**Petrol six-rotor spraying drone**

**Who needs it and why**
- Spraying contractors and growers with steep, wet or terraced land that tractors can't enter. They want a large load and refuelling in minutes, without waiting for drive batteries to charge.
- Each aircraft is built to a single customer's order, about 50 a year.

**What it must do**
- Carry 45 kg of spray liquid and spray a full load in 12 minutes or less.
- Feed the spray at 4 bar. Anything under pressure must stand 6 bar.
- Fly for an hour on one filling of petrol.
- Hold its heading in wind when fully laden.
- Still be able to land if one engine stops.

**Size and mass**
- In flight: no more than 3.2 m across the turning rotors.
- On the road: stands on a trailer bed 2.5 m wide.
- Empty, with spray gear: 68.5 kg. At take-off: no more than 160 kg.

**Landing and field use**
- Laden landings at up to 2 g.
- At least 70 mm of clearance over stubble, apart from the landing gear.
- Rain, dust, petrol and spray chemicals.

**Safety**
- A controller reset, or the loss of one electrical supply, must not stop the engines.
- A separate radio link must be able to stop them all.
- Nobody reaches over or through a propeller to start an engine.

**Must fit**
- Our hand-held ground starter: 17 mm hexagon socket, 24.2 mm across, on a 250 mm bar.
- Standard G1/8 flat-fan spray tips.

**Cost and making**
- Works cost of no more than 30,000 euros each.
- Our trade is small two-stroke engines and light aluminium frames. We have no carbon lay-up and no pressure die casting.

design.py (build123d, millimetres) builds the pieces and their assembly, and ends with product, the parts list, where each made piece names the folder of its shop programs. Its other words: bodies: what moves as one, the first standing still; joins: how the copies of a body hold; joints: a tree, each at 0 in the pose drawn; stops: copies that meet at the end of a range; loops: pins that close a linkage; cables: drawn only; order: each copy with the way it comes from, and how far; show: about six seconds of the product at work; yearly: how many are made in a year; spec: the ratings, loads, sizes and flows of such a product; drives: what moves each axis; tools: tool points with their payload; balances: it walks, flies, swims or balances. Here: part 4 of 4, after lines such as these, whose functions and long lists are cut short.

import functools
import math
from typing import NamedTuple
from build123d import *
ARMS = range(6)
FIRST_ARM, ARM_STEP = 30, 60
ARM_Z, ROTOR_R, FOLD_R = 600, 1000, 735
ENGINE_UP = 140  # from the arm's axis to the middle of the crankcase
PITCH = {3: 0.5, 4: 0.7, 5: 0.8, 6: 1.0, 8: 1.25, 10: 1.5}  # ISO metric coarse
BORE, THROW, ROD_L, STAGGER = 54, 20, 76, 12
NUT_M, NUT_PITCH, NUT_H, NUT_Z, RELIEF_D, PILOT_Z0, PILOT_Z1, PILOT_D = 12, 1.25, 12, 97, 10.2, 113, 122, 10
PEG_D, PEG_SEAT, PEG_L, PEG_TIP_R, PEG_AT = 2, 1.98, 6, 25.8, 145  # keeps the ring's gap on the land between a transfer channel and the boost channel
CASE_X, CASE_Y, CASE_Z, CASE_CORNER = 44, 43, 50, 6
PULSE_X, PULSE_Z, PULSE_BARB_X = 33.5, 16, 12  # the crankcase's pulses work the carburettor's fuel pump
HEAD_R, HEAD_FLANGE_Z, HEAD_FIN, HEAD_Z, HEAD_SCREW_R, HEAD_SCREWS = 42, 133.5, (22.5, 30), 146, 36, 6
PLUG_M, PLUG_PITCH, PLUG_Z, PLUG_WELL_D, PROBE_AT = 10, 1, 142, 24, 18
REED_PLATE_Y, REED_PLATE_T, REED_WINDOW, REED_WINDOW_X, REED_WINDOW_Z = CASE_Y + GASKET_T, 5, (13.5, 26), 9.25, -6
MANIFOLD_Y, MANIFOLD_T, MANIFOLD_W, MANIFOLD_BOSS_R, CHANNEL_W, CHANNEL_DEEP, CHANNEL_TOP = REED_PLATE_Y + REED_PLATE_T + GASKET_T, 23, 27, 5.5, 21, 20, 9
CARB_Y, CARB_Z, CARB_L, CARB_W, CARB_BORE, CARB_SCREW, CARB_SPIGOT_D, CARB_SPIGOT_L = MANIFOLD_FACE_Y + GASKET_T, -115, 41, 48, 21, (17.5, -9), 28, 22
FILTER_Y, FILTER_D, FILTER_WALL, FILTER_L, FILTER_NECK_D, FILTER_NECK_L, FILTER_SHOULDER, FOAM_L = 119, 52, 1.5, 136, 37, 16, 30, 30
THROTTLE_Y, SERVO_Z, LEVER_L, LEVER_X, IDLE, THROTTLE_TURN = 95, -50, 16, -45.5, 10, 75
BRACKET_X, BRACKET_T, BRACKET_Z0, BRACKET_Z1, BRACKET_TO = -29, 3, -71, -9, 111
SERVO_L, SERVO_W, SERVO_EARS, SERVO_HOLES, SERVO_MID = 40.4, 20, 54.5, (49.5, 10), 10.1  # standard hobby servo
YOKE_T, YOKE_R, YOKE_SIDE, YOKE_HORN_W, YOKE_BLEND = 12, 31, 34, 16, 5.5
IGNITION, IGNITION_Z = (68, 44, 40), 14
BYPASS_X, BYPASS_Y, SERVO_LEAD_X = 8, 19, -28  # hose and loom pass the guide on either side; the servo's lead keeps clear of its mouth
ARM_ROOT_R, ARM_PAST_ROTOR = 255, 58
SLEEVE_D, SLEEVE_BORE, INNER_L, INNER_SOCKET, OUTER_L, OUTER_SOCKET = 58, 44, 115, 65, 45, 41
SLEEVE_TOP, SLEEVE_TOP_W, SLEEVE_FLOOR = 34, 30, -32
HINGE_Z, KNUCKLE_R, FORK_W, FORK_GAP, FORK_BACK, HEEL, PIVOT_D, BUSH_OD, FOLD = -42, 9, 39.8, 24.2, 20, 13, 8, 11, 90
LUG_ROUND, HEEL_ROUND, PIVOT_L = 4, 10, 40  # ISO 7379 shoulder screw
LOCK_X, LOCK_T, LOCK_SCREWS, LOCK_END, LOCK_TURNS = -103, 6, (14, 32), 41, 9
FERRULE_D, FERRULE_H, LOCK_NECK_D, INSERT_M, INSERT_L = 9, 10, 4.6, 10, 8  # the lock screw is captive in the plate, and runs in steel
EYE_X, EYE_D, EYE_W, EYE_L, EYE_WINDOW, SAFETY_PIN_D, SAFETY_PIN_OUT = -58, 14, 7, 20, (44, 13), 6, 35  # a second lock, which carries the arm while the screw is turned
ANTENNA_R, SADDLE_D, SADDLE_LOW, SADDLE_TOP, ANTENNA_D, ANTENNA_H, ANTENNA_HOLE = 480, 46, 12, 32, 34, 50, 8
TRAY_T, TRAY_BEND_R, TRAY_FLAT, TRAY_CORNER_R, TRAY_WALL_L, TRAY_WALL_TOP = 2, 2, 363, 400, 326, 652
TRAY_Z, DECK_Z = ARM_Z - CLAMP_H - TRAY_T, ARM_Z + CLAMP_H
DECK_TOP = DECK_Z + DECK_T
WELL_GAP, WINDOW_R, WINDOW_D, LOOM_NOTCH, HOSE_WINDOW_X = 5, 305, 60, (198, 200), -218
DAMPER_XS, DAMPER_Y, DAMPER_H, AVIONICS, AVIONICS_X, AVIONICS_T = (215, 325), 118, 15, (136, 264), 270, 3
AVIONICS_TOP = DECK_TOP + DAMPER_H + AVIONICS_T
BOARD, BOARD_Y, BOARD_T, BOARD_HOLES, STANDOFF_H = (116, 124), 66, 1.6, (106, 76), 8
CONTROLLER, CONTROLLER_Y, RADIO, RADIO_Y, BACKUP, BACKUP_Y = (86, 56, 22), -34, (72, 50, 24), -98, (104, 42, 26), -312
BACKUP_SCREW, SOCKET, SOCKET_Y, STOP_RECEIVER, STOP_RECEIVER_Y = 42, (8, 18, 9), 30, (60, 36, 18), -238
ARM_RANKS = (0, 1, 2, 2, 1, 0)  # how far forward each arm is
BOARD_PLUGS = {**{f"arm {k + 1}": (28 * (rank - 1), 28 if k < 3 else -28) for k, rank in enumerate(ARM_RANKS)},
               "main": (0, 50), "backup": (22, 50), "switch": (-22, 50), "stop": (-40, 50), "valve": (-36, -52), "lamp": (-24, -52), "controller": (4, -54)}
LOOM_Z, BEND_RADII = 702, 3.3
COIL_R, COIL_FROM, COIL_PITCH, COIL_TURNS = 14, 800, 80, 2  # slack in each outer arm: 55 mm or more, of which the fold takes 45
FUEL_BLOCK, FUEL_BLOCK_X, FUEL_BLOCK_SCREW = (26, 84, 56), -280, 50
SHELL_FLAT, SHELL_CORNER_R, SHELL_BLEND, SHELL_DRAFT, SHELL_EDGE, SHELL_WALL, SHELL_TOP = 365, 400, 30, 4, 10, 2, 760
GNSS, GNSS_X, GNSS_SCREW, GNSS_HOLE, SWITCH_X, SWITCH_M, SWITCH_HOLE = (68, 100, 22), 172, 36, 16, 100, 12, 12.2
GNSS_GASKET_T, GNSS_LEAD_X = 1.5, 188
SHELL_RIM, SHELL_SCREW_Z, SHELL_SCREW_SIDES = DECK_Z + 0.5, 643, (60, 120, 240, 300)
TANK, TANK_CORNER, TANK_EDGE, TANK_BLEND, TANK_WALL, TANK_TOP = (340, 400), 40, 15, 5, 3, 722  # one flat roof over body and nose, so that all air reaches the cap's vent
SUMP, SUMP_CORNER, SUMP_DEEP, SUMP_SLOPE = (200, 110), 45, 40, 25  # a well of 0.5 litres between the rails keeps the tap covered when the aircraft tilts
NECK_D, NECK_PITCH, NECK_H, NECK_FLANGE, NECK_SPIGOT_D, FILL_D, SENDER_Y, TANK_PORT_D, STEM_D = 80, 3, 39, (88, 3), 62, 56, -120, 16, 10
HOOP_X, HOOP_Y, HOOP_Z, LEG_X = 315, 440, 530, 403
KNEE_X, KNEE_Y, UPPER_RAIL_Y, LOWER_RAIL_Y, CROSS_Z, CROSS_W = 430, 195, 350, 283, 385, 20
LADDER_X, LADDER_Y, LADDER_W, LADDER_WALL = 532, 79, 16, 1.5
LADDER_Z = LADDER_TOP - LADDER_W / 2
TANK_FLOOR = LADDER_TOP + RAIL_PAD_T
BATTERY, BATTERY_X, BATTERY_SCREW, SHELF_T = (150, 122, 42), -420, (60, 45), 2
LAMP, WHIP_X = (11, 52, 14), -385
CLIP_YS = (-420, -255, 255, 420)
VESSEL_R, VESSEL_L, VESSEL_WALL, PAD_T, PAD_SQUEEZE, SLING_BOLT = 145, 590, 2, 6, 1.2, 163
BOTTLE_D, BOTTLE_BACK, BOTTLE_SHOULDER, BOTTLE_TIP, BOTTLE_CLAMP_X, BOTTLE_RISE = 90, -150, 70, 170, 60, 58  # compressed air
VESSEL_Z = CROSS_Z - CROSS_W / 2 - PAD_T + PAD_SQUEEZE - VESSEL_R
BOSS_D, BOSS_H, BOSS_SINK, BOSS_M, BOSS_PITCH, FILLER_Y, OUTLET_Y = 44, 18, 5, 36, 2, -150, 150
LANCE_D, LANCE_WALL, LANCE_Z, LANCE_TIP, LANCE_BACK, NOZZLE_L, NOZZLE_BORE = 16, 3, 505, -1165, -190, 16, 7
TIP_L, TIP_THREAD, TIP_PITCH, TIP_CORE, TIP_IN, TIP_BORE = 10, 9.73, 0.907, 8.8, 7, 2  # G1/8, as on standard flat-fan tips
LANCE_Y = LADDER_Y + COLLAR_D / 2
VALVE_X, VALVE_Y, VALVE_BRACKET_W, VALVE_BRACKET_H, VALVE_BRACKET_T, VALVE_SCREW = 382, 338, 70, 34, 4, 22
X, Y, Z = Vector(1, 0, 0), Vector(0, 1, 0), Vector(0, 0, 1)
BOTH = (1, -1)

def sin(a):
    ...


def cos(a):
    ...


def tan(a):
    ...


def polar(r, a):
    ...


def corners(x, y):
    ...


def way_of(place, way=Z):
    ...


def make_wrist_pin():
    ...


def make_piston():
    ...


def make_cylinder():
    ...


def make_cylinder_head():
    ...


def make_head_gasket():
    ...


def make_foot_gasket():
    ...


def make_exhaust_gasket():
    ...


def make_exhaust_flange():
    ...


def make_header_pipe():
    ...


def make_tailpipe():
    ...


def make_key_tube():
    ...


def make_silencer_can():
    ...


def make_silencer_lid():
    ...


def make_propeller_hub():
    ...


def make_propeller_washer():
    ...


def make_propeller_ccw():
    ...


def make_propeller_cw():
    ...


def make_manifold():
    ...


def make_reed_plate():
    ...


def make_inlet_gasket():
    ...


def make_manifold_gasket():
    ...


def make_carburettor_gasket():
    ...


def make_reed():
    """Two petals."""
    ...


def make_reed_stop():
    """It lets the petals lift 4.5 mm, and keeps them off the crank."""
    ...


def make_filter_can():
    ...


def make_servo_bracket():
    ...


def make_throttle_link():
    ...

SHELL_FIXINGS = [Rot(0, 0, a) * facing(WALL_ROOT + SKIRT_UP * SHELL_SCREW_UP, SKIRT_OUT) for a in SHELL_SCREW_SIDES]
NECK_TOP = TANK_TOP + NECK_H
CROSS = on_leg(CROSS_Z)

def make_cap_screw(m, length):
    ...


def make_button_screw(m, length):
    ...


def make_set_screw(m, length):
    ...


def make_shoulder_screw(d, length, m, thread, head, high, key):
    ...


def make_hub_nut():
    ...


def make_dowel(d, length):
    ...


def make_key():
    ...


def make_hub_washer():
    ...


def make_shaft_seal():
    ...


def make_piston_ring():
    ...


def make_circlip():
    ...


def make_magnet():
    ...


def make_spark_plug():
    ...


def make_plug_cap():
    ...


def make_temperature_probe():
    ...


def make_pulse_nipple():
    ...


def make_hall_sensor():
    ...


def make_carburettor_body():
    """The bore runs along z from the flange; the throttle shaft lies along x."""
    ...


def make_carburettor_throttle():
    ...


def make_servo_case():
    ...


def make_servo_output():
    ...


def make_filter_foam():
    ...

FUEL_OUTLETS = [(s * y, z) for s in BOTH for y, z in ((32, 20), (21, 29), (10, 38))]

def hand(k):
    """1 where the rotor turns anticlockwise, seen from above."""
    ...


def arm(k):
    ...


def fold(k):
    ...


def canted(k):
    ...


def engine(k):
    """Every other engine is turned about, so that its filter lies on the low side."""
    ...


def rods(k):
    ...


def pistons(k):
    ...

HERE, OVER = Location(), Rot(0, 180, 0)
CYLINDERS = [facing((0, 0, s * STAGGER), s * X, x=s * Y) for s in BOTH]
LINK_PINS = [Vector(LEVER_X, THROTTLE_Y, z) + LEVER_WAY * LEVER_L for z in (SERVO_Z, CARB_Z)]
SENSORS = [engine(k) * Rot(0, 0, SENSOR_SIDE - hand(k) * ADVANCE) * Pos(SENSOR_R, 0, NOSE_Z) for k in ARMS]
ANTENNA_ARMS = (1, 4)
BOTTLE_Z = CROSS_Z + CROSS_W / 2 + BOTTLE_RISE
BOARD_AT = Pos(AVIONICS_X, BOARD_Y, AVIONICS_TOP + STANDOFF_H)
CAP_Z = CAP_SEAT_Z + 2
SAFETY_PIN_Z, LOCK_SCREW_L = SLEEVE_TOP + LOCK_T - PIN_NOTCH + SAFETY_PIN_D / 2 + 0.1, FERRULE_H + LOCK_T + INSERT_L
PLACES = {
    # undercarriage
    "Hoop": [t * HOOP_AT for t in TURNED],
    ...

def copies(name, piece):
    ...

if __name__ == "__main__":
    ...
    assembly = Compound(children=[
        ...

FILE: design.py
        *copies("Shaft seal", make_shaft_seal()),  # Shaft seal
        *copies("Case screw", make_cap_screw(5, 45)),  # Case screw
        *copies("Piston", make_piston()),  # Piston
        *copies("Piston ring", make_piston_ring()),  # Piston ring
        *copies("Ring peg", make_dowel(PEG_D, PEG_L)),  # Ring peg
        *copies("Wrist pin", make_wrist_pin()),  # Wrist pin
        *copies("Circlip", make_circlip()),  # Circlip
        *copies("Foot gasket", make_foot_gasket()),  # Foot gasket
        *copies("Cylinder", make_cylinder()),  # Cylinder
        *copies("Foot screw", make_cap_screw(5, 16)),  # Foot screw
        *copies("Head gasket", make_head_gasket()),  # Head gasket
        *copies("Cylinder head", make_cylinder_head()),  # Cylinder head
        *copies("Head screw", make_cap_screw(5, 35)),  # Head screw
        *copies("Spark plug", make_spark_plug()),  # Spark plug
        *copies("Plug cap", make_plug_cap()),  # Plug cap
        *copies("Temperature probe", make_temperature_probe()),  # Temperature probe
        *copies("Exhaust gasket", make_exhaust_gasket()),  # Exhaust gasket
        *copies("Exhaust flange", make_exhaust_flange()),  # Exhaust flange
        *copies("Header pipe", make_header_pipe()),  # Header pipe
        *copies("Silencer can", make_silencer_can()),  # Silencer can
        *copies("Silencer lid", make_silencer_lid()),  # Silencer lid
        *copies("Tailpipe", make_tailpipe()),  # Tailpipe
        *copies("Key tube", make_key_tube()),  # Key tube
        *copies("Exhaust bolt", make_cap_screw(5, 12)),  # Exhaust bolt
        *copies("Hall sensor", make_hall_sensor()),  # Hall sensor
        *copies("Sensor screw", make_cap_screw(3, 16)),  # Sensor screw
        *copies("Key", make_key()),  # Key
        *copies("Propeller hub", make_propeller_hub()),  # Propeller hub
        *copies("Magnet", make_magnet()),  # Magnet
        *copies("Hub washer", make_hub_washer()),  # Hub washer
        *copies("Hub nut", make_hub_nut()),  # Hub nut
        *copies("Propeller CCW", make_propeller_ccw()),  # Propeller CCW
        *copies("Propeller CW", make_propeller_cw()),  # Propeller CW
        *copies("Propeller washer", make_propeller_washer()),  # Propeller washer
        *copies("Propeller bolt", make_cap_screw(5, 40)),  # Propeller bolt
        *copies("Inlet gasket", make_inlet_gasket()),  # Inlet gasket
        *copies("Reed plate", make_reed_plate()),  # Reed plate
        *copies("Reed", make_reed()),  # Reed
        *copies("Reed stop", make_reed_stop()),  # Reed stop
        *copies("Manifold gasket", make_manifold_gasket()),  # Manifold gasket
        *copies("Carburettor gasket", make_carburettor_gasket()),  # Carburettor gasket
        *copies("Pulse nipple", make_pulse_nipple()),  # Pulse nipple
        *copies("Reed screw", make_button_screw(3, 6)),  # Reed screw
        *copies("Manifold", make_manifold()),  # Manifold
        *copies("Servo bracket", make_servo_bracket()),  # Servo bracket
        *copies("Inlet screw", make_cap_screw(5, 40)),  # Inlet screw
        *copies("Carburettor body", make_carburettor_body()),  # Carburettor body
        *copies("Carburettor throttle", make_carburettor_throttle()),  # Carburettor throttle
        *copies("Carburettor screw", make_cap_screw(5, 70)),  # Carburettor screw
        *copies("Filter can", make_filter_can()),  # Filter can
        *copies("Filter foam", make_filter_foam()),  # Filter foam
        *copies("Filter screw", make_set_screw(4, 5)),  # Filter screw
        *copies("Servo case", make_servo_case()),  # Servo case
        *copies("Servo output", make_servo_output()),  # Servo output
        *copies("Servo screw", make_cap_screw(3, 6)),  # Servo screw
        *copies("Throttle link", make_throttle_link()),  # Throttle link
        *copies("Link screw", make_shoulder_screw(4, 6, 3, 7, 7, 3, 2)),  # Link screw
    ])


# ================================================================ the product
def of(name, k=None):
    """The copies of a piece: all, or those on arm k."""
    names = [f"{name}-{i + 1}" for i in range(len(PLACES[name]))]
    return names if k is None else names[k * len(names) // len(ARMS):(k + 1) * len(names) // len(ARMS)]


def one(name, k, i=0):
    return of(name, k)[i]


def place_of(copy):
    name, _, number = copy.rpartition("-")
    return PLACES[name][int(number) - 1]


def numbers(v):
    return list(Vector(v))


def point(frame, at=(0, 0, 0)):
    return numbers((frame * Pos(at)).position)


def propeller_of(k):
    return f"Propeller {'CCW' if hand(k) > 0 else 'CW'}-{k // 2 + 1}"


def thread(male, d, pitch, start, end):
    return {"male": male, "d": d, "pitch": pitch, "from": list(start), "to": list(end)}


def made(name, material, finish, **more):
    return {name: {"folder": name.lower().replace(" ", "_"), "material": material, "finish": finish, **more}}


def unit(name, sold_as, material, finish, grams, **more):
    return {name: {"bought": sold_as, "material": material, "finish": finish, "grams": grams, **more}}


BAR, SHEET, SHAFT_STEEL, PIN_STEEL, STAINLESS = "aluminium 6061-T6", "aluminium 5052-H32", "alloy steel 42CrMo4", "case-hardening steel 16MnCr5", "stainless steel 304"
GREY, DARK, RED = "#77878e anodised aluminium", "#3c4447 anodised aluminium", "#b42a26 paint"
CARBURETTOR, SERVO = "diaphragm carburettor, 21 mm bore, with pulse-driven fuel pump, primer and choke", "digital throttle servo 40 x 20, 7.4 V, 2 N m, with 16 mm lever"
CAPTIVE_SCREW = "spring-loaded captive thumb screw M6 with press-in ferrule, knob 24, ratchet-locked against shaking loose"

PIECES = {
    **{n: e for name in ("Hoop", "Upper rail", "Cross bar", "Lower rail", "Skid", "Left knee", "Right knee", "Post", "Ladder rail", "Ladder end", "Lance collar", "Lance", "Nozzle",
                         "Hose tail", "Inner arm", "Outer arm", "Inner sleeve", "Outer sleeve", "Brace") for n, e in made(name, BAR, GREY).items()},
    **{n: e for name in ("Upper crankcase", "Lower crankcase", "Cylinder", "Cylinder head", "Manifold", "Filter can", "Header pipe", "Silencer can", "Tailpipe", "Key tube",
                         "Propeller washer", "Inner clamp", "Strap block") for n, e in made(name, BAR, "aluminium").items()},
    **{n: e for name in ("Exhaust flange", "Silencer lid", "Reed plate", "Servo bracket", "Engine plate") for n, e in made(name, SHEET, "aluminium").items()},
    **{n: e for name in ("Battery shelf", "Valve bracket", "Lock plate") for n, e in made(name, SHEET, GREY).items()},
    **{n: e for name in ("Tray", "Vessel shell", "Vessel head", "Filling head", "Vessel lug") for n, e in made(name, SHEET, RED).items()},
    **made("Centre web", PIN_STEEL, "bright steel"),
    **made("Tail shaft", SHAFT_STEEL, "bright steel"),
    **{n: e for name in ("Head gasket", "Exhaust gasket") for n, e in made(name, "copper", "copper").items()},
    **made("Nose shaft", SHAFT_STEEL, "bright steel", threads=[thread(True, NUT_M, NUT_PITCH, (0, 0, PILOT_Z0), (0, 0, NUT_Z))]),
    **made("Propeller hub", "aluminium 7075-T6", "aluminium"),
    **made("Wrist pin", PIN_STEEL, "bright steel"),
    **made("Connecting rod", PIN_STEEL, "bright steel"),
    **made("Piston", "aluminium A356", "aluminium"),
    **{n: e for name in ("Foot gasket", "Inlet gasket", "Manifold gasket", "Carburettor gasket") for n, e in made(name, "card", "dark grey card").items()},
    **made("Reed stop", STAINLESS, "stainless steel"),
    **made("Reed", "stainless spring steel 301", "stainless steel", flexible=True),
    **made("Throttle link", "acetal (POM)", "black plastic"),
    **made("Antenna saddle", BAR, DARK),
    **made("Yoke", BAR, DARK),
    **made("Fold bush", "phosphor bronze", "bronze"),
    **made("Outer clamp", BAR, "#b42a26 anodised aluminium"),
    **made("Deck", SHEET, DARK),
    **made("Avionics tray", SHEET, DARK),
    **made("Power board", "FR4", "green"),
    **made("Shell", "ASA", "#b42a26 plastic"),
    **made("Receiver gasket", "rubber EPDM", "black rubber"),
    **made("Fuel tank", "HDPE", "white plastic"),
    **made("Filler neck", "HDPE", "white plastic", threads=[thread(True, NECK_D, NECK_PITCH, (0, 0, NECK_H - 2), (0, 0, CAP_Z - TANK_TOP))]),
    **made("Tank strap", STAINLESS, "stainless steel"),
    **made("Rail pad", "rubber NBR", "black rubber"),
    **made("Strap pad", "foam", "black foam"),
    **made("Neck seal", "foam", "black foam"),
    **made("Vessel strap", STAINLESS, "stainless steel"),
    **made("Vessel pad", "rubber EPDM", "black rubber"),
    **made("Vessel boss", BAR, RED, threads=[thread(False, BOSS_M, BOSS_PITCH, (0, 0, BOSS_H), (0, 0, 0))]),
    **made("Starter guide", BAR, GREY),
    **{name: {"bought": standard} for name, standard in {  # screws without a locknut go in with medium threadlocker, which has no join here
        "Battery screw": "ISO4762 M4x8", "Post screw": "ISO4762 M8x16",
        "Arm pin screw": "ISO4762 M5x12", "Clamp screw": "ISO4762 M5x8", "Backup screw": "ISO4762 M4x8",
        "Manifold screw": "ISO4762 M4x8", "Clamp bolt": "ISO4762 M6x80", "Inner pinch screw": "ISO4762 M5x25", "Brace screw": "ISO4762 M6x12",
        "Outer pinch screw": "ISO4762 M5x25", "Lock plate screw": "ISO4762 M5x20", "Yoke pinch screw": "ISO4762 M5x25", "Yoke pin screw": "ISO4762 M5x12",
        "Ignition screw": "ISO4762 M4x10", "Engine screw": "ISO4762 M6x16", "Isolator bolt": "ISO4762 M6x40", "Case screw": "ISO4762 M5x45",
        "Foot screw": "ISO4762 M5x16", "Sensor screw": "ISO4762 M3x16", "Propeller bolt": "ISO4762 M5x40", "Inlet screw": "ISO4762 M5x40",
        "Carburettor screw": "ISO4762 M5x70", "Servo screw": "ISO4762 M3x6", "Tank strap screw": "ISO7380 M4x8", "Damper screw": "ISO7380 M4x8",
        "Board screw": "ISO7380 M3x6", "Receiver screw": "ISO7380 M4x10", "Reed screw": "ISO7380 M3x6",
        "Pivot nut": "ISO7040 M6", "Clamp nut": "ISO7040 M6", "Filter screw": "ISO4026 M4x5",
        "Exhaust bolt": "ISO4762 M5x12", "Head screw": "ISO4762 M5x35", "Clinch nut": "CLINCH M4", "Dowel": "ISO2338 4x16", "Ring peg": "ISO2338 2x6",
        "Main bearing inner ring": "BEARING 6004", "Main bearing outer ring": "BEARING 6004",
    }.items()},
    **{name: {"bought": standard, "material": "stainless steel A2", "finish": "stainless steel"} for name, standard in {  # where the spray wets them
        "Strap bolt": "ISO4762 M6x20", "Bottle screw": "ISO4762 M6x10", "Strap nut": "ISO7040 M6", "Valve screw": "ISO4762 M4x8", "Lance screw": "ISO4026 M4x5",
    }.items()},
    **unit("Pivot screw", "ISO 7379 socket shoulder screw 8 x 40 with M6 end", "steel", "blackened steel", 23, threads=[thread(True, 6, 1, (0, 0, -PIVOT_L), (0, 0, -PIVOT_L - 11))]),
    **unit("Hub nut", "all-metal self-locking nut DIN 980 M12 x 1.25", "steel", "zinc steel", 15, threads=[thread(False, NUT_M, NUT_PITCH, (0, 0, 0), (0, 0, NUT_H))]),
    **unit("Hub washer", "hardened washer EN 14399-6 for M12, 24 x 3", "steel C45", "zinc steel", 7),
    **unit("Magnet", "samarium-cobalt disc magnet 4 x 3, for 300 C", "samarium cobalt", "chrome", 0.3),
    **unit("Link screw", "socket shoulder screw 4 x 6 with M3 end", "steel", "blackened steel", 1.8, threads=[thread(True, 3, 0.5, (0, 0, -6), (0, 0, -13))]),
    **unit("Lock screw", CAPTIVE_SCREW, "stainless steel", "stainless steel", 16, threads=[thread(True, 6, 1, (0, 0, INSERT_L - LOCK_SCREW_L), (0, 0, -LOCK_SCREW_L))]),
    **unit("Lock ferrule", CAPTIVE_SCREW, "stainless steel", "stainless steel", 6),
    **unit("Lock insert", "key-locking threaded insert M6 in M10 x 8", "steel", "zinc steel", 2.5,
           threads=[thread(True, INSERT_M, PITCH[INSERT_M], (0, 0, 0), (0, 0, INSERT_L)), thread(False, 6, 1, (0, 0, INSERT_L), (0, 0, 0))]),
    **unit("Lock eye", "eye bolt DIN 444 M6 x 20", "stainless steel A2", "stainless steel", 9, threads=[thread(True, 6, 1, (0, 0, -EYE_D / 2), (0, 0, -EYE_L))]),
    **unit("Safety pin", "ball lock pin 6 x 20 with push button and lanyard", "stainless steel", "stainless steel", 12),
    **unit("Shell screw", "knurled thumb screw M4 x 10, low, head 16 x 3.5, with polyamide locking patch", "stainless steel", "stainless steel", 6, threads=[thread(True, 4, 0.7, (0, 0, 0), (0, 0, -10))]),
    **unit("Standoff", "hexagon standoff M3 x 8, stud 6", "brass", "brass", 1.6, threads=[thread(True, 3, 0.5, (0, 0, 0), (0, 0, -6)), thread(False, 3, 0.5, (0, 0, STANDOFF_H), (0, 0, 2))]),
    **unit("Post washer", "large washer ISO 7093 for M8, 24 x 2", "steel", "zinc steel", 6),
    **unit("Key", "parallel key DIN 6885 A 4 x 4 x 16", "steel C45", "bright steel", 2),
    **unit("Big end bearing", "crankpin needle bearing cage KZK 20 x 26 x 12, outer-guided, silver-plated, C0 15 kN", "bearing steel 100Cr6", "bright steel", 12),
    **unit("Small end bearing", "piston pin needle bearing cage KBK 15 x 19 x 17, C0 15 kN", "bearing steel 100Cr6", "bright steel", 9),
    **unit("Shaft seal", "rotary shaft seal 20 x 35 x 7, type A, fkm", "rubber FKM", "black rubber", 7),
    **unit("Piston ring", "piston ring 54 x 1.5, gapped spring ring, notched for a peg", "spring steel", "blackened steel", 4, flexible=True),
    **unit("Circlip", "internal circlip DIN 472 15 x 1", "spring steel", "blackened steel", 0.6, flexible=True),
    **unit("Guide circlip", "shaft circlip DIN 471 30 x 1.5, stainless", "stainless spring steel 301", "stainless steel", 3.2, flexible=True),
    **unit("Spark plug", "spark plug CM-6, M10 x 1", "steel and ceramic", "zinc steel", 15, threads=[thread(True, PLUG_M, PLUG_PITCH, (0, 0, 0), (0, 0, -8.6))]),
    **unit("Plug cap", "screened spark plug cap for CM-6", "silicone", "stainless steel", 8),
    **unit("Temperature probe", "screw-in temperature probe PT1000, M4", "stainless steel", "stainless steel", 1.5, threads=[thread(True, 4, 0.7, (0, 0, 0), (0, 0, -5))]),
    **unit("Pulse nipple", "barbed nipple M5 with seal, for 3 mm hose", "brass", "nickel", 2, threads=[thread(True, 5, 0.8, (0, 0, 0), (0, 0, -6))]),
    **unit("Hall sensor", "Hall ignition pickup 5 V", "PBT-GF30", "black plastic", 3),
    **unit("Ignition", "twin capacitor-discharge ignition 7.4 V 4 W, with speed output and servo socket", "aluminium, potted", "dark grey paint", 180),
    **unit("Carburettor body", CARBURETTOR, "aluminium", "aluminium", 150),
    **unit("Carburettor throttle", CARBURETTOR, "steel", "zinc steel", 20, threads=[thread(False, 3, 0.5, (LEVER_L, 0, -LEVER_X), (LEVER_L, 0, -LEVER_X - 3))]),
    **unit("Servo case", SERVO, "PA6-GF30", "black plastic", 58),
    **unit("Servo output", SERVO, "aluminium", "aluminium", 4, threads=[thread(False, 3, 0.5, (LEVER_L, 0, BRACKET_X - LEVER_X), (LEVER_L, 0, BRACKET_X - LEVER_X - 3))]),
    **unit("Filter foam", "open-cell air filter element 51 x 30", "foam", "black foam", 2),
    **unit("Isolator", "half of a two-piece silicone mount 24 x 8, neck 16, with bonded steel sleeve", "silicone", "black rubber", 6),
    **unit("Isolator washer", "extra large washer ISO 7094 for M6, 22 x 2", "steel", "zinc steel", 5.4),
    **unit("Propeller CCW", "carbon propeller 34 x 13 in, anticlockwise, 6 x M5 on 35", "carbon fibre composite", "#474f52 paint", 380),
    **unit("Propeller CW", "carbon propeller 34 x 13 in, clockwise, 6 x M5 on 35", "carbon fibre composite", "#474f52 paint", 380),
    **unit("Arm grommet", "tube end grommet for 50 x 2", "rubber NBR", "black rubber", 18),
    **unit("Heading antenna", "helical satellite antenna 34 x 50", "ASA", "#aab8bd plastic", 25),
    **unit("Satellite receiver", "dual-antenna RTK satellite receiver with compass, 5 V 1 W", "ASA", "#6f8087 plastic", 110,
           threads=[thread(False, 4, 0.7, (0, s * GNSS_SCREW, 0), (0, s * GNSS_SCREW, 8)) for s in BOTH]),
    **unit("Safety switch", "latching push switch 12 mm, 22 deep, 24 V 1 A", "PA6", "black plastic", 6, threads=[thread(True, SWITCH_M, 0.75, (0, 0, 0), (0, 0, -8))]),
    **unit("Switch nut", "panel nut M12 x 0.75", "brass", "nickel", 1, threads=[thread(False, SWITCH_M, 0.75, (0, 0, 0), (0, 0, 2))]),
    **unit("Flight controller", "redundant flight controller with inertial sensors and barometer, 5 V 2 W", "aluminium", "dark grey paint", 120),
    **unit("Radio", "control and telemetry radio 2.4 GHz, 5 V 2 W", "aluminium", "black paint", 90),
    **unit("Main battery", "lithium battery 2S 7.4 V 20 Ah in an aluminium case, with protection, thermistor, 30 A fuse and anti-spark socket", "aluminium", "#aab6bd paint", 1050,
           threads=[thread(False, 4, 0.7, (x, y, 0), (x, y, 8)) for x, y in corners(*BATTERY_SCREW)]),
    **unit("Backup battery", "lithium battery 2S 7.4 V 4 Ah in a sealed case, with protection, thermistor, 30 A fuse and anti-spark socket", "ABS", "black plastic", 230,
           threads=[thread(False, 4, 0.7, (s * BACKUP_SCREW, 0, 0), (s * BACKUP_SCREW, 0, 8)) for s in BOTH]),
    **unit("Stop receiver", "emergency-stop radio receiver 868 MHz with relay contact and built-in converter, 7.4 V 0.3 W", "ABS", "black plastic", 30),
    **unit("Damper", "silicone gel mount 15 x 15 M4, 1.5 N/mm, stud 10 mm and tapped hole", "silicone", "black rubber", 7,
           threads=[thread(True, 4, 0.7, (0, 0, 0), (0, 0, -10)), thread(False, 4, 0.7, (0, 0, DAMPER_H), (0, 0, DAMPER_H - 6))]),
    **unit("Tail lamp", "LED status lamp 7.4 V 1 W, self-adhesive", "PC", "#6f8087 plastic", 10),
    **unit("Radio antenna", "stub antenna 2.4 GHz, self-adhesive foot", "ASA", "#59666b plastic", 8),
    **unit("Filler cap", "vented fuel cap 80 x 3", "HDPE", "#3f484b plastic", 110, threads=[thread(False, NECK_D, NECK_PITCH, (0, 0, 0), (0, 0, NECK_TOP - CAP_Z))]),
    **unit("Tank bush", "lipped tank bush for a 16 hole and a 10 stem", "rubber NBR", "black rubber", 3),
    **unit("Tank buffer", "push-on rubber edge buffer for 2 to 2.5 mm sheet, 40 long", "rubber NBR", "black rubber", 4),
    **unit("Fuel tap", "push-in fuel tap with strainer, barbed stem 10", "acetal (POM)", "black plastic", 25),
    **unit("Level sender", "push-in capacitive fuel level sender 5 V, barbed stem 10", "PA6", "black plastic", 45),
    **unit("Fuel manifold", "six-way fuel manifold with 40 micron filter", "aluminium", "aluminium", 140,
           threads=[thread(False, 4, 0.7, (0, s * FUEL_BLOCK_SCREW, 0), (0, s * FUEL_BLOCK_SCREW, 6)) for s in BOTH]),
    **unit("Skid foot", "rubber skid sleeve 31 x 36, for 25 mm tube", "rubber EPDM", "#59666b rubber", 11),
    **unit("Skid cap", "domed tube plug 25 x 3", "TPE", "#3c4447 plastic", 7),
    **unit("Hose clip", "self-adhesive hose clip 10", "PA6", "white plastic", 3),
    **unit("Filler plug", "filler plug M36 x 2 with seal, air coupling, bleed valve and 6 bar relief valve", "aluminium", "aluminium", 70, threads=[thread(True, BOSS_M, BOSS_PITCH, (0, 0, 0), (0, 0, -14))]),
    **unit("Outlet elbow", "swivel hose elbow M36 x 2 with seal, dip tube and strainer, for 6 mm hose", "aluminium", "aluminium", 95, threads=[thread(True, BOSS_M, BOSS_PITCH, (0, 0, 0), (0, 0, -14))]),
    **unit("Filling coupling", "self-sealing hose coupling DN15, M36 x 2 with seal, 10 bar", "aluminium", "aluminium", 80, threads=[thread(True, BOSS_M, BOSS_PITCH, (0, 0, 0), (0, 0, -14))]),
    **unit("Spray tip", "flat-fan spray tip G1/8, 110 degrees, 4.6 l/min at 4 bar", "stainless steel 303", "stainless steel", 10, threads=[thread(True, TIP_THREAD, TIP_PITCH, (0, 0, 0), (0, 0, -TIP_IN))]),
    **unit("Air bottle", "composite air bottle 1.1 l, 300 bar, with shut-off valve, burst disc, filling nipple and 4 bar regulator", "carbon fibre composite", "dark grey paint", 1150),
    **unit("Bottle clamp", "two-piece rubber-lined pipe clamp 87 to 92 with its screws, boss M6", "stainless steel", "stainless steel", 95, threads=[thread(False, 6, 1, (0, 0, 0), (0, 0, 10))]),
    **unit("Spray valve", "2/2 solenoid valve for liquids, 10 bar, 7.4 V 6 W, closed at rest", "stainless steel", "stainless steel", 170),
}


def all_of(k, *names):
    return [copy for name in names for copy in of(name, k)]


def bodies(k):
    n = k + 1
    found = {
        f"rotor {n}": [propeller_of(k), *all_of(k, "Nose shaft", "Centre web", "Tail shaft", "Main bearing inner ring", "Key", "Propeller hub", "Magnet", "Hub washer", "Hub nut",
                                                "Propeller washer", "Propeller bolt")],
        f"servo horn {n}": [one("Servo output", k), one("Link screw", k)],
        f"throttle link {n}": of("Throttle link", k),
        f"butterfly {n}": [one("Carburettor throttle", k), one("Link screw", k, 1)],
        f"lock screw {n}": of("Lock screw", k),
        f"safety pin {n}": of("Safety pin", k),
    }
    for i, side in enumerate("ab"):
        found[f"rod {n}{side}"] = [one(name, k, i) for name in ("Connecting rod", "Big end bearing", "Small end bearing")]
        found[f"piston {n}{side}"] = [*[one(name, k, i) for name in ("Piston", "Piston ring", "Ring peg", "Wrist pin")], *of("Circlip", k)[2 * i:2 * i + 2]]
    moving = {copy for names in found.values() for copy in names}
    names = list(PLACES)
    outboard = [name for name in names[names.index("Outer sleeve"):] if name not in ("Pivot screw", "Pivot nut", "Propeller CCW", "Propeller CW")]
    return {f"outer arm {n}": [copy for copy in all_of(k, *outboard) if copy not in moving], **found}


def joint(name, kind, on, moves, frame, at, axis, **more):
    return {"name": name, "type": kind, "on": on, "moves": moves, "at": point(frame, at), "axis": numbers(way_of(frame, axis)), **more}


def joints(k):
    n, e = k + 1, engine(k)
    outer, spread = f"outer arm {n}", {f"fold {n}": 0}
    found = [
        joint(f"fold {n}", "hinge", "frame", outer, fold(k), (0, 0, HINGE_Z), Y, range=[0, FOLD], after={f"lock {n}": 360 * LOCK_TURNS, f"safety {n}": SAFETY_PIN_OUT},
              holds_by=[one("Lock plate", k), one("Inner sleeve", k)]),
        joint(f"lock {n}", "screw", "frame", f"lock screw {n}", fold(k), (LOCK_X, 0, SLEEVE_TOP), Z, pitch=PITCH[6], range=[0, 360 * LOCK_TURNS], comes_out=True),  # off its thread, it stays in its ferrule
        joint(f"safety {n}", "slide", "frame", f"safety pin {n}", fold(k), (EYE_X, 0, SAFETY_PIN_Z), -Y, range=[0, SAFETY_PIN_OUT], comes_out=True),
        joint(f"rotor {n}", "hinge", outer, f"rotor {n}", e, (0, 0, 0), Z * hand(k), after=spread),
        joint(f"throttle {n}", "hinge", outer, f"servo horn {n}", e, (LEVER_X, THROTTLE_Y, SERVO_Z), X, range=[0, THROTTLE_TURN], after=spread),
        joint(f"link {n}", "hinge", f"servo horn {n}", f"throttle link {n}", e, LINK_PINS[0] - X * 3, X),
        joint(f"butterfly {n}", "hinge", outer, f"butterfly {n}", e, (0, THROTTLE_Y, CARB_Z), X),
    ]
    for side, at, barrel in zip("ab", rods(k), pistons(k)):
        found += [joint(f"big end {n}{side}", "hinge", f"rotor {n}", f"rod {n}{side}", at, (0, 0, 0), Z),
                  joint(f"piston {n}{side}", "slide", outer, f"piston {n}{side}", barrel, (0, 0, 0), Z)]
    return found


def loops(k):
    n, e = k + 1, engine(k)
    return [*[{"between": [f"rod {n}{side}", f"piston {n}{side}"], "at": point(at, (ROD_L, 0, 0)), "axis": numbers(way_of(e))} for side, at in zip("ab", rods(k))],
            {"between": [f"throttle link {n}", f"butterfly {n}"], "at": point(e, LINK_PINS[1] - X * 3), "axis": numbers(way_of(e, X))}]


def joined(how, many, few):
    """Each of the many copies with its one of the few, in their order."""
    many, few = (of(v) if isinstance(v, str) else v for v in (many, few))
    return [[copy, few[i * len(few) // len(many)], how] for i, copy in enumerate(many)]


def each_to_each(how, first, second):
    return [[a, b, how] for a in of(first) for b in of(second)]


TRAY_NUTS, UNDER_DECK = of("Clinch nut")[:len(SHELL_FIXINGS)], of("Clinch nut")[len(SHELL_FIXINGS):]
JOINS = [
    # TIG welds
    *each_to_each("weld", "Hoop", "Skid"), *each_to_each("weld", "Hoop", "Upper rail"), *each_to_each("weld", "Hoop", "Ladder rail"), *each_to_each("weld", "Cross bar", "Lower rail"),
    *each_to_each("weld", "Ladder rail", "Ladder end"), *each_to_each("weld", "Ladder rail", "Battery shelf"), *joined("weld", "Cross bar", "Hoop"),
    *joined("weld", "Left knee", "Cross bar"), *joined("weld", "Right knee", "Cross bar"), *joined("weld", "Left knee", "Skid"), *joined("weld", "Right knee", of("Skid")[::-1]),
    *joined("weld", "Post", ["Hoop-1", "Hoop-2", "Hoop-2", "Hoop-1"]), *joined("weld", "Lance collar", ["Ladder rail-1"]), ["Valve bracket-1", "Hoop-1", "weld"],
    *joined("weld", ["Vessel head-1", "Filling head-1", *of("Vessel boss")[:2], *of("Vessel lug")], "Vessel shell"), ["Vessel boss-3", "Filling head-1", "weld"],
    *joined("weld", ["Nozzle-1", "Hose tail-1"], "Lance"),
    *joined("weld", "Exhaust flange", "Header pipe"), *[j for name in ("Header pipe", "Silencer lid", "Tailpipe", "Key tube") for j in joined("weld", name, "Silencer can")],
    # engines; the crank is pressed together in a jig, over 13 mm spacers, and trued to 0.02 on its journals; the crankcase's halves meet on liquid sealant
    *joined("press", "Centre web", "Nose shaft"), *joined("press", "Centre web", "Tail shaft"),
    *joined("press", "Main bearing inner ring", [one(name, k) for k in ARMS for name in ("Nose shaft", "Nose shaft", "Tail shaft")]),
    *joined("press", "Main bearing outer ring", [one(name, k) for k in ARMS for name in ("Upper crankcase", "Upper crankcase", "Lower crankcase")]),
    *joined("press", "Shaft seal", [one(name, k) for k in ARMS for name in ("Upper crankcase", "Lower crankcase")]),
    *joined("press", "Dowel", "Lower crankcase"), *joined("press", "Ring peg", "Piston"), *joined("snap", "Circlip", "Piston"),
    *joined("snap", "Piston ring", "Piston"),  # sprung over the crown, it floats in its groove
    *joined("glue", "Magnet", "Propeller hub"), *joined("press", "Plug cap", "Spark plug"), *joined("press", "Filter foam", "Filter can"),
    # arms
    *[j for name in ("Inner clamp", "Outer clamp", "Inner sleeve") for j in joined("clamp", name, "Inner arm")], *joined("clamp", "Outer sleeve", "Outer arm"), *joined("clamp", "Yoke", "Outer arm"),
    *joined("press", "Fold bush", "Outer sleeve"), *joined("press", "Arm grommet", "Outer arm"),
    *joined("snap", "Guide circlip", "Starter guide"), *joined("glue", "Starter guide", "Outer arm"),  # bedded in fuel-proof polysulphide sealant, against fretting and rain
    *joined("glue", "Antenna saddle", [one("Inner arm", k) for k in ANTENNA_ARMS]), *joined("glue", "Heading antenna", "Antenna saddle"),
    # body
    ["Filler neck-1", "Fuel tank-1", "weld"],  # spin weld
    *joined("press", TRAY_NUTS, "Tray"), *joined("press", UNDER_DECK, "Deck"), *joined("press", "Tank bush", "Fuel tank"), *joined("press", ["Fuel tap-1", "Level sender-1"], "Tank bush"),

    *joined("glue", ["Flight controller-1", "Radio-1"], "Avionics tray"), ["Stop receiver-1", "Deck-1", "glue"],  # on hook-and-loop tape, so that they come off
    *joined("glue", "Rail pad", "Ladder rail"), *joined("glue", "Strap pad", "Tank strap"), *joined("clamp", "Tank buffer", ["Tray-1", "Deck-1"]),
    *joined("glue", "Vessel pad", "Lower rail"), *joined("clamp", "Bottle clamp", "Air bottle"),
    *joined("press", "Skid foot", "Skid"), *joined("press", "Skid cap", "Skid"), *joined("glue", "Hose clip", ["Cross bar-1"]),
    ["Tail lamp-1", "Ladder end-1", "glue"], ["Radio antenna-1", "Ladder rail-2", "glue"],
]


# ---------------------------------------------------------------- order of assembly
def put(names, travel, way=Z, frame=None):
    """Steps for these copies. Each comes from that way in its own coordinates, or in the frame given; those that come the same way go in together."""
    ways = {}
    for copy in of(names) if isinstance(names, str) else names:
        ways.setdefault(tuple(round(c, 6) + 0 for c in way_of(frame or place_of(copy), way)), []).append(copy)
    return [{"put": together, "from": list(w), "travel": travel} for w, together in ways.items()]


def group(name, steps, frame, way, travel):
    return [{"group": name, "steps": steps}, {"put": [f"@{name}"], "from": numbers(way_of(frame, way)), "travel": travel}]


def engine_steps(k):
    e, n = engine(k), k + 1

    def add_on(name, travel, way=Z):
        return put(of(name, k), travel, way)

    shaft = [{"put": of("Centre web", k)}]
    for i, s in enumerate(BOTH):
        needles = [{"put": [one("Connecting rod", k, i)]}, *put([one("Big end bearing", k, i), one("Small end bearing", k, i)], 15)]
        shaft += group(f"rod {n}{'ab'[i]}", needles, e, s * Z, 30)
    shaft += add_on("Nose shaft", 20) + add_on("Tail shaft", 20)
    for rings in zip(of("Main bearing inner ring", k), of("Main bearing outer ring", k)):
        shaft += put(rings, 105)
    steps = [{"put": of("Lower crankcase", k)}, *put([one("Shaft seal", k, 1)], 60, -Z), *add_on("Dowel", 12), *group(f"crank {n}", shaft, e, Z, 75),
             *group(f"upper case {n}", [{"put": of("Upper crankcase", k)}, *put([one("Shaft seal", k)], 70, -Z)], e, Z, 135), *add_on("Case screw", 60)]
    for i, barrel in enumerate(CYLINDERS):
        clips, name = of("Circlip", k)[2 * i:2 * i + 2], f"{n}{'ab'[i]}"
        steps += [*put([one("Foot gasket", k, i)], 70), *group(f"piston {name}", [{"put": [one("Piston", k, i)]}, *put([one("Ring peg", k, i)], 9), *put([one("Piston ring", k, i)], 10)], e * barrel, Z, 40),
                  *put([one("Wrist pin", k, i)], 55), *put(clips, 8), *put([one("Cylinder", k, i)], 85)]
    steps += add_on("Foot screw", 100) + add_on("Head gasket", 10) + add_on("Cylinder head", 10) + add_on("Head screw", 40)
    steps += add_on("Spark plug", 15) + add_on("Plug cap", 18) + add_on("Temperature probe", 8) + add_on("Exhaust gasket", 20)
    for i, barrel in enumerate(CYLINDERS):
        welded = [{"put": [one("Silencer can", k, i)]}, *put(of("Key tube", k)[2 * i:2 * i + 2], 70), *put(of("Silencer lid", k)[2 * i:2 * i + 2], 10), *put([one("Tailpipe", k, i)], 15),
                  *put([one("Header pipe", k, i)], 22, -Z), *put([one("Exhaust flange", k, i)], 6, -Z)]
        steps += group(f"silencer {n}{'ab'[i]}", welded, e * barrel, X, 25)
    steps += add_on("Exhaust bolt", 95) + add_on("Hall sensor", 15) + add_on("Sensor screw", 20) + add_on("Key", 6)
    steps += group(f"hub {n}", [{"put": of("Propeller hub", k)}, *add_on("Magnet", 6)], e, Z, 65) + add_on("Hub washer", 30) + add_on("Hub nut", 30)
    steps += add_on("Inlet gasket", 10, -Z) + group(f"reed valve {n}", [{"put": of("Reed plate", k)}, *add_on("Reed", 5), *add_on("Reed stop", 5), *add_on("Reed screw", 8)], e, Y, 12)
    steps += add_on("Pulse nipple", 10) + add_on("Manifold gasket", 10, -Z) + add_on("Manifold", 10, -Z) + add_on("Servo bracket", 10, Y) + add_on("Inlet screw", 45) + add_on("Carburettor gasket", 10, -Z)
    steps += put(all_of(k, "Carburettor body", "Carburettor throttle"), 10, Y, e) + add_on("Carburettor screw", 75) + add_on("Filter can", 20) + add_on("Filter foam", 110) + add_on("Filter screw", 8)
    steps += put(all_of(k, "Servo case", "Servo output"), 35) + add_on("Servo screw", 10) + add_on("Throttle link", 10) + add_on("Link screw", 16)
    mount = [{"put": of("Engine plate", k)}, *add_on("Isolator", 16), *put(of("Isolator washer", k)[4:], 10)]
    return steps + group(f"engine mount {n}", mount, e, -Z, 100) + add_on("Engine screw", 20)


def arm_steps(k):
    n = k + 1
    outer = [{"put": of("Outer sleeve", k)}, *put(of("Fold bush", k), 28), *put(of("Outer arm", k), 45), *put(of("Outer pinch screw", k), 25)]
    for yoke in of("Yoke", k)[::hand(k)]:
        outer += put([yoke], 120, X, arm(k))
    outer += put(of("Yoke pin screw", k), 15) + put(of("Yoke pinch screw", k), 25) + put(of("Starter guide", k), 75, -Z) + put(of("Guide circlip", k), 8)
    outer += put(of("Arm grommet", k), 14) + put(of("Ignition", k), 20) + put(of("Ignition screw", k), 14)
    return [*group(f"outer arm {n}", outer, arm(k), X, 130), *put(of("Pivot screw", k), 55), *put(of("Pivot nut", k), 14), *put(of("Lock plate", k), 20), *put(of("Lock plate screw", k), 20),
            *put(all_of(k, "Lock ferrule", "Lock screw"), 15), *put(of("Safety pin", k), SAFETY_PIN_OUT),
            *put(of("Isolator washer", k)[:4], 10, -Z), *group(f"engine {n}", engine_steps(k), engine(k), Z, 100), *put(of("Isolator bolt", k), 45)]


def plate_steps(side):
    """What goes onto the tray (0) or the deck (1) before the arms are laid between them."""
    def share(name):
        return of(name)[side * len(ARMS):(side + 1) * len(ARMS)]

    return [*put(of("Inner clamp")[side::2] + of("Outer clamp")[side::2], 10, -Z), *put(share("Arm pin screw") + share("Clamp screw"), 15), *put(share("Tank buffer"), 15)]


VESSEL_STEPS = [{"put": ["Vessel shell-1"]}, *put("Vessel head", 20, -Z), *put("Filling head", 20, -Z), *put("Vessel boss", 10), *put("Vessel lug", 10, Y),
                *put("Filler plug", 18), *put("Outlet elbow", 310), *put("Filling coupling", 18)]
SHELL_STEPS = [{"put": ["Shell-1"]}, *put("Receiver gasket", 10), *put("Satellite receiver", 10), *put("Receiver screw", 14), *put("Safety switch", 12), *put("Switch nut", 10)]
ORDER = [
    {"put": ["Hoop-1"]}, *put("Upper rail", 20, -X, HERE), *put(["Hoop-2"], 20, -X, HERE),
    *[{"put": [bar], "from": numbers(way_of(place_of(hoop), -Y)), "travel": 380} for bar, hoop in zip(of("Cross bar"), of("Hoop"))],
    *put("Lower rail", 30, Z, HERE), *put("Skid", 20, -Z, HERE),
    *[step for name in ("Left knee", "Right knee") for copy, s in zip(of(name), BOTH) for step in put([copy], 40, s * X, HERE)],
    *put("Post", 15), *put("Ladder rail", 20, -Z, HERE), *put("Ladder end", 20, -Z, HERE), *put("Battery shelf", 10, -Z), *put("Lance collar", 20, Y, HERE), *put("Valve bracket", 20, X),
    *put("Bottle clamp", 10), *put("Bottle screw", 32), *put("Air bottle", 250, -Z),
    *group("vessel", VESSEL_STEPS, HERE, -Z, 300), *put("Vessel pad", 30, Y), *put("Vessel strap", 300), *put("Strap block", 20, -Z, HERE), *put("Strap bolt", 45), *put("Strap nut", 16),
    *group("lance", [{"put": ["Lance-1"]}, *put("Nozzle", 12), *put("Hose tail", 12)], HERE, -X, 250), *put("Lance screw", 8), *put("Spray tip", 10),
    *put("Spray valve", 10), *put("Valve screw", 12),
    *[{"put": [foot], "along": one_skid} for foot, one_skid in zip(of("Skid foot"), ["Skid-1", "Skid-1", "Skid-2", "Skid-2"])], *put("Skid cap", 18),
    *put("Hose clip", 10), *put("Tail lamp", 10), *put("Radio antenna", 10), *put("Main battery", 25), *put("Battery screw", 12),
    *group("tray", [{"put": ["Tray-1"]}, *put(TRAY_NUTS, 5), *put("Fuel manifold", 10), *put("Manifold screw", 12), *put("Backup battery", 10), *put("Backup screw", 12), *plate_steps(0)], HERE, Z, 50),
    *put("Post washer", 10), *put("Post screw", 20), *put("Inner arm", 60, Z, HERE), *put("Rail pad", 10),
    *group("deck", [{"put": ["Deck-1"]}, *put(UNDER_DECK, 5), *plate_steps(1)], HERE, Z, 60), *put("Clamp bolt", 85), *[step for nut in of("Clamp nut") for step in put([nut], 14)],
    *group("tank", [{"put": ["Fuel tank-1"]}, *put("Filler neck", 12), *put("Tank bush", 12, -Z), *put("Fuel tap", 30, -Z), *put("Level sender", 200, -Z)], HERE, Z, 210),
    *[step for band, sponge in zip(of("Tank strap"), of("Strap pad")) for step in group(band.lower(), [{"put": [band]}, *put([sponge], 10, -Z)], HERE, Z, 120)],
    *put("Tank strap screw", 12), *put("Neck seal", 45), *put("Filler cap", 35),
    *put("Damper", 14), *put("Avionics tray", 10), *put("Damper screw", 10), *put("Standoff", 10), *put("Power board", 10), *put("Board screw", 10),
    *put(["Flight controller-1", "Radio-1", "Stop receiver-1"], 20), *put("Antenna saddle", 20), *put("Heading antenna", 10),
    *put("Inner sleeve", 70, X), *put("Lock eye", 20), *put("Lock insert", 12), *put("Inner pinch screw", 25),
    *[{"put": [brace], "path": [[0, 0, -30], numbers(way_of(place_of(brace), -Y * 400))]} for brace in of("Brace")], *put("Brace screw", 16),
    *[step for k in ARMS for step in arm_steps(k)],
    *group("shell", SHELL_STEPS, HERE, Z, 140), *put("Shell screw", 14),
    *put("Propeller CCW", 25), *put("Propeller CW", 25), *put("Propeller washer", 10), *put("Propeller bolt", 45),
]


# ---------------------------------------------------------------- cables and hoses
def cable(d, finish, *stretches):
    """A lead through corner points, each rounded to its bend radius. A stretch is (body, frame, points)."""
    path = [(body, (frame * Pos(p)).position) for body, frame, points in stretches for p in points]
    ways = [(b - a).normalized() for (_, a), (_, b) in zip(path, path[1:])]
    through = [[path[0][0], numbers(path[0][1]), numbers(ways[0])]]
    for (body, at), before, after in zip(path[1:], ways, ways[1:]):
        back = BEND_RADII * d * tan(before.get_angle(after) / 2)
        through += [[body, numbers(at - before * back), numbers(before)], [body, numbers(at + after * back), numbers(after)]] if back > 1 else [[body, numbers(at), numbers(after)]]
    return {"d": d, "finish": finish, "through": [*through, [path[-1][0], numbers(path[-1][1]), numbers(ways[-1])]]}


def round_the_tank(gap, start, k, z, side_step):
    """From the tank's front (start -1) or rear (1), along its side, to the line on which a lead enters arm k."""
    a = FIRST_ARM + ARM_STEP * k
    s, x, y, cut = math.copysign(1, sin(a)), TANK[0] / 2 + gap, TANK[1] / 2 + gap, 30
    lane = [(start * x, s * (y - cut), z), (start * (x - cut), s * y, z), (-start * (x - cut), s * y, z), (-start * x, s * (y - cut), z)]
    if abs(cos(a)) < 0.1:
        return [*lane[:2], (-side_step * s, s * y, z)]
    at_x = math.copysign(x, cos(a))
    return [*([] if at_x * start > 0 else lane), (at_x, at_x * tan(a) + side_step / cos(a), z)]


def plug(name):
    return Vector(point(BOARD_AT, (*BOARD_PLUGS[name], BOARD_T)))


def over(at, z):
    return Vector(Vector(at).X, Vector(at).Y, z)


def arm_cables(k):
    n, e, out = k + 1, engine(k), -hand(k)
    outer, s, rank = f"outer arm {n}", 1 if k < 3 else -1, ARM_RANKS[k]
    end, box_x, box_z = ARM_PAST_ROTOR, IGNITION[0] / 2, IGNITION_Z - ENGINE_UP
    box_y, box_top, box_low = -YOKE_SIDE - IGNITION[1] / 2, box_z + IGNITION[2] / 2, box_z - IGNITION[2] / 2

    def along_arm(y):
        start, run_on = -90 + math.copysign(30, y), 45 if y > 0 else -45  # each coil ends toward its own side of the starter guide
        coil = [(COIL_FROM + COIL_PITCH * a / 360, *polar(COIL_R, start + a)) for a in range(0, 360 * COIL_TURNS + run_on, 45)]
        past_guide = [(ROTOR_R + x, math.copysign(BYPASS_Y, y), 0) for x in (-BYPASS_X, BYPASS_X)]
        return [("frame", arm(k), [(ARM_ROOT_R + 15, y, -10), (FOLD_R - INNER_L, y, -10)]), (outer, arm(k), coil), (outer, canted(k), past_guide)]

    y, z = FUEL_OUTLETS[(0 if s > 0 else 3) + 2 - rank]
    z += TRAY_Z + TRAY_T
    barb_y = CARB_Y + CARB_L / 2
    hose = cable(5, "yellow rubber", ("frame", HERE, [(FUEL_BLOCK_X + FUEL_BLOCK[0] / 2 + 10, y, z), (-TANK[0] / 2 - 8, y, z), *round_the_tank(8, -1, k, z, 5 * out)]), *along_arm(5 * out),
                 (outer, e, [(out * (end - 20), 5, -ENGINE_UP), (out * (end + 26), 5, -ENGINE_UP), (out * (end + 26), 40, -185), (0, barb_y, -185), (0, barb_y, CARB_Z - 29)]))
    gap, z, top = 10 + 7 * rank, ARM_Z - 24 + 20 * rank, LOOM_Z + 8 * rank
    drop = Vector(TANK[0] / 2 + gap, s * (62 - 16 * rank), 0)
    loom = cable(6, "black rubber", ("frame", HERE, [plug(f"arm {n}"), over(plug(f"arm {n}"), top), over(drop, top), over(drop, z), *round_the_tank(gap, 1, k, z, -5 * out)]), *along_arm(-5 * out),
                 (outer, e, [(out * (end - 20), -5, -ENGINE_UP), (out * (end + 28), -5, -ENGINE_UP), (out * (end + 28), box_y, -ENGINE_UP), (out * box_x, box_y, -ENGINE_UP)]))
    leads = [cable(5, "stainless steel", (outer, e, [(c * box_x, box_y - 12, box_z + 8), (c * (PLUG_Z + 24), box_y + 16, box_z + 8), (c * (PLUG_Z + 24), box_y + 16, -72),
                                                      (c * (PLUG_Z + 24), 0, -50), (c * (PLUG_Z + 24), 0, c * STAGGER - 20)]))
             for c in BOTH]
    sensor = (e.inverse() * SENSORS[k] * Pos(5.75, 0, 5)).position
    return [hose, loom, *leads,
            cable(5, "black rubber", (outer, e, [(PULSE_X, CASE_Y + 12, PULSE_Z), (PULSE_X, CARB_Y + 10, PULSE_Z), (PULSE_BARB_X, barb_y, SERVO_Z + 10), (PULSE_BARB_X, barb_y, CARB_Z + 29)])),
            cable(3, "black rubber", (outer, e, [(SERVO_LEAD_X, box_y, box_low), (SERVO_LEAD_X, box_y, -190), (SERVO_LEAD_X, 58, -190), (-34, 58, -155), (-34, 80, -84),
                                                 (-6, THROTTLE_Y, -84), (-6, THROTTLE_Y, SERVO_Z - SERVO_MID)])),
            cable(3, "black rubber", (outer, e, [(sensor.X, box_y + 4, box_top), (sensor.X, box_y + 4, sensor.Z), sensor])),
            cable(2, "white plastic", (outer, e, [(-box_x, box_y, box_z + 14), (-HEAD_Z - 12, box_y + 24, box_z + 14), (-HEAD_Z - 12, box_y + 24, -55),
                                                  (-HEAD_Z - 12, 0, -STAGGER - PROBE_AT), (-HEAD_Z - 4, 0, -STAGGER - PROBE_AT)]))]


def body_cables():
    def lead(d, *points, finish="black rubber"):
        return cable(d, finish, ("frame", HERE, points))

    def up_to(name, x, y, top):
        return [(x, y, top), over(plug(name), top), plug(name)]

    under, riser, roof = LADDER_Z - 2, TANK[0] / 2, SHELL_TOP - SHELL_WALL
    module_z, module_x = AVIONICS_TOP + 12, AVIONICS_X - CONTROLLER[0] / 2
    port_x, port_z, clip_x = VALVE_X + 11, HOOP_Z - 27, CROSS.X + CROSS_W / 2 + 11
    outlet_z, inlet_z, tap_z = VESSEL_Z + VESSEL_R - BOSS_SINK + BOSS_H + 22, TRAY_Z + TRAY_T + 16, TANK_FLOOR - SUMP_DEEP - 16
    past_sump, backup_z, window = SUMP[1] / 2 - 3, TRAY_Z - BACKUP[2] / 2, polar(WINDOW_R, SHELL_SCREW_SIDES[-1])
    heading = [cable(3, "black rubber", ("frame", arm(k), [(ANTENNA_R, 0, SADDLE_TOP - 6), (ANTENNA_R, 0, 10), (ARM_ROOT_R, 0, 10)]),
                     ("frame", HERE, [*round_the_tank(6, 1, k, ARM_Z + 10, 0)[::-1], (riser + 6, s * 88, ARM_Z + 10), (riser + 6, s * 88, roof - 58), (riser + 24, s * 165, roof - 20),
                                      (riser + 70, s * 150, roof - 12), (GNSS_LEAD_X - 2, s * 4, roof - 12), (GNSS_LEAD_X - 2, s * 4, SHELL_TOP + GNSS_GASKET_T)])) for k, s in zip(ANTENNA_ARMS, BOTH)]
    return [
        lead(7, (BATTERY_X + BATTERY[0] / 2 + SOCKET[0], SOCKET_Y, under), (-riser - 80, SOCKET_Y, under), (-riser, past_sump, under - 13), (riser - 30, past_sump, under - 13),
             (riser + 16, 10, under - 13), *up_to("main", riser + 16, 10, LOOM_Z + 26), finish="red rubber"),
        lead(6, (BACKUP[0] / 2 + SOCKET[0], BACKUP_Y, backup_z), (BACKUP[0], BACKUP_Y, backup_z), (*window, backup_z), (*window, LOOM_Z - 8), (AVIONICS_X + 45, -100, LOOM_Z - 8),
             (AVIONICS_X + 45, BOARD_Y + 20, LOOM_Z - 8), over(plug("backup"), LOOM_Z - 8), plug("backup"), finish="red rubber"),
        lead(3, (STOP_RECEIVER[0] / 2, STOP_RECEIVER_Y, DECK_TOP + 11), (riser + 30, STOP_RECEIVER_Y, DECK_TOP + 11), (riser + 32, -140, LOOM_Z - 16), (riser + 32, plug("stop").Y, LOOM_Z - 16),
             over(plug("stop"), LOOM_Z - 16), plug("stop")),
        lead(5, plug("controller"), over(plug("controller"), LOOM_Z - 8), (AVIONICS_X, CONTROLLER_Y, LOOM_Z - 8), (AVIONICS_X, CONTROLLER_Y, AVIONICS_TOP + CONTROLLER[2])),
        lead(3, (AVIONICS_X + CONTROLLER[0] / 2, CONTROLLER_Y, module_z), (AVIONICS_X + 58, CONTROLLER_Y, module_z), (AVIONICS_X + 58, RADIO_Y, module_z), (AVIONICS_X + RADIO[0] / 2, RADIO_Y, module_z)),
        lead(4, (GNSS_LEAD_X + 3, 0, SHELL_TOP + GNSS_GASKET_T), (GNSS_LEAD_X + 3, 0, roof - 26), (AVIONICS_X + 10, -130, roof - 30), (AVIONICS_X + 50, -90, roof - 30),
             (AVIONICS_X - 28, CONTROLLER_Y, roof - 40), (AVIONICS_X - 28, CONTROLLER_Y, AVIONICS_TOP + CONTROLLER[2])),
        lead(3, (SWITCH_X + 5, 0, roof - 18), (riser - 10, 20, roof - 6), (AVIONICS_X + 55, 30, roof - 12), (AVIONICS_X + 55, plug("switch").Y, roof - 18),
             over(plug("switch"), roof - 18), plug("switch")),
        lead(3, (14, SENDER_Y, TANK_FLOOR - 9), (riser + 6, SENDER_Y, TANK_FLOOR - 9), (riser + 6, SENDER_Y, TANK_FLOOR + 18), (riser + 6, -4, TANK_FLOOR + 18), (riser + 6, -4, module_z),
             (riser + 30, CONTROLLER_Y + 14, module_z), (module_x, CONTROLLER_Y + 14, module_z)),
        lead(3, (WHIP_X, -LADDER_Y - 4, LADDER_Z - 5), (WHIP_X, -LADDER_Y - 4, under - 20), (-HOOP_X, -past_sump, under - 20), (riser - 40, -past_sump, under - 20),
             (riser + 14, -18, under - 20), (riser + 14, -18, module_z + 20),
             (riser + 34, RADIO_Y, module_z), (AVIONICS_X - RADIO[0] / 2, RADIO_Y, module_z)),
        lead(3, (LADDER_X + 5, 0, LADDER_Z - LAMP[2] / 2), (LADDER_X + 5, 0, under - 20), (LADDER_X - 40, LADDER_Y - 8, under - 12), (HOOP_X, LADDER_Y - 8, under - 12), (riser + 24, -8, under - 12),
             *up_to("lamp", riser + 24, -8, LOOM_Z + 34)),
        lead(4, (VALVE_X + 26, VALVE_Y, HOOP_Z - 14), (VALVE_X + 26, VALVE_Y, under - 30), (HOOP_X, VALVE_Y - 20, under - 30), (HOOP_X, 40, under - 30), (riser + 14, -2, under - 30),
             *up_to("valve", riser + 14, -2, LOOM_Z + 40)),
        *heading,  # these two, and the leads of receiver and switch, have a loop that lets the shell be lifted and unplugged
        lead(6, (BOTTLE_TIP, -LOWER_RAIL_Y, BOTTLE_Z), (BOTTLE_TIP + 40, -LOWER_RAIL_Y, BOTTLE_Z), (BOTTLE_TIP + 40, FILLER_Y, BOTTLE_Z), (0, FILLER_Y, BOTTLE_Z),
             point(PLACES["Filler plug"][0], (0, 0, 30)), finish="blue rubber"),
        lead(9, (-22, 0, tap_z), (HOSE_WINDOW_X, 0, tap_z), (HOSE_WINDOW_X, 0, inlet_z), (FUEL_BLOCK_X + FUEL_BLOCK[0] / 2 + 10, 0, inlet_z), finish="yellow rubber"),
        lead(10, (22, OUTLET_Y, outlet_z), (clip_x, OUTLET_Y, outlet_z), (clip_x, OUTLET_Y + 45, outlet_z), (clip_x, CLIP_YS[2] - 20, CROSS_Z),
             (clip_x, CLIP_YS[2] + 20, CROSS_Z), (port_x, VALVE_Y - 9, CROSS_Z + 20), (port_x, VALVE_Y - 9, port_z)),
        lead(10, (port_x, VALVE_Y + 9, port_z), (port_x, VALVE_Y + 9, port_z - 50), (HOOP_X, VALVE_Y - 10, port_z - 50), (HOOP_X - 30, LANCE_Y + 20, port_z - 50), (0, LANCE_Y, LANCE_Z - 30),
             (LANCE_BACK + 80, LANCE_Y, LANCE_Z), (LANCE_BACK + 24, LANCE_Y, LANCE_Z)),
    ]


def flying(turned_by, throttle, seconds):
    settings = {"fold": 0, "rotor": turned_by, "throttle": throttle}
    return {"move": {f"{name} {k + 1}": value for k in ARMS for name, value in settings.items()}, "seconds": seconds, "steady": True}


product = {
    "name": "Six-engine petrol hexacopter with spray lance",
    "yearly": 50,
    "pieces": PIECES,
    "bodies": {"frame": ["Tray-1"], **{name: copies_ for k in ARMS for name, copies_ in bodies(k).items()}},
    "joins": JOINS,
    "joints": [j for k in ARMS for j in joints(k)],
    "loops": [loop for k in ARMS for loop in loops(k)],
    "stops": [{"joint": f"fold {k + 1}", "at": at, "between": [one("Outer sleeve", k), one("Inner sleeve", k)]} for k in ARMS for at in (0, FOLD)],
    # each engine: 183 cc, 11 kW at 6500 rpm; its propeller holds it to 6000 rpm, 16 N m and 430 N of thrust, and hovers 145 kg at 4580 rpm
    # each servo: 2 N m at stall, a third of it in steady use
    "drives": [drive for k in ARMS for drive in (
        {"joint": f"rotor {k + 1}", "by": [one("Cylinder", k), one("Piston", k)], "rated": 14, "peak": 16, "speed": 6000 * 6},
        {"joint": f"throttle {k + 1}", "by": [one("Servo case", k), one("Servo output", k)], "rated": 0.65, "peak": 2, "speed": 375})],
    "tools": [{"on": "Vessel shell-1", "at": [0, 0, VESSEL_Z], "payload_kg": 45}],
    "balances": True,
    # Rails, all from the power board; either battery alone feeds them all, and each unplugs at its own socket outside the shell:
    #   ARM1 to ARM6, 7 V, each through its own diode from each battery, 1.3 A steady and 3.6 A with the servo stalled: servo (fused 3 A) and ignition (fused 1.5 A)
    #   AUX 7 V, 1.8 A, through two more diodes and a 3 A fuse: spray valve, tail lamp, and the 5 V converter, which works down to 5.2 V
    #   STOP 7 V, 0.04 A, through two diodes and a 0.5 A fuse of its own: stop receiver, whose built-in converter also works down to 5.2 V
    #   5 V, 1 A: flight controller, which feeds radio, satellite receiver and level sender, and reads both batteries' voltage
    # Each ignition has its own transistor, and stays on until something earths it, as a magneto does: the controller cuts one engine, the safety switch
    # or the stop receiver all six. A reset or a lost signal plug stops none. The lamp is lit while the ignitions are armed.
    # Each arm's loom has six cores (IGN, servo supply, ground, throttle pulse, speed, temperature) and ends on the ignition, which has sockets for servo,
    # Hall sensor and temperature probe, and a screened lead to each plug. The yellow hoses carry fuel, the black 5 mm ones the pulse for the fuel pumps,
    # the blue one air at 4 bar (the bottle holds 290 litres, and emptying the vessel takes 245), the 10 mm ones the spray liquid.
    # Plugs on the leads, ear clamps on the hoses, ties along the tubes and edge strip in the windows are not drawn
    "cables": [*[c for k in ARMS for c in arm_cables(k)], *body_cables()],
    "order": ORDER,
    "show": [flying(180, 0, 2), flying(360, THROTTLE_TURN, 1.5), flying(1080, THROTTLE_TURN, 2.5)],
    "spec": {"grams": 68500, "volts": 7.4, "loads": [{"in": "Vessel shell-1", "bar": 6}],
             "flows": [{"of": "water", "bar": 4, "in": [LANCE_BACK + 20, LANCE_Y, LANCE_Z], "out": [LANCE_TIP + 2, LANCE_Y, LANCE_Z], "bore": TIP_BORE - 0.5},
                       {"of": "air", "bar": 0.1, "in": point(engine(0), (0, FILTER_Y + FILTER_SHOULDER, CARB_Z)), "out": point(engine(0), (0, MANIFOLD_Y - 2, REED_WINDOW_Z)),
                        "open": {"throttle 1": THROTTLE_TURN}, "bore": 8}]},
}
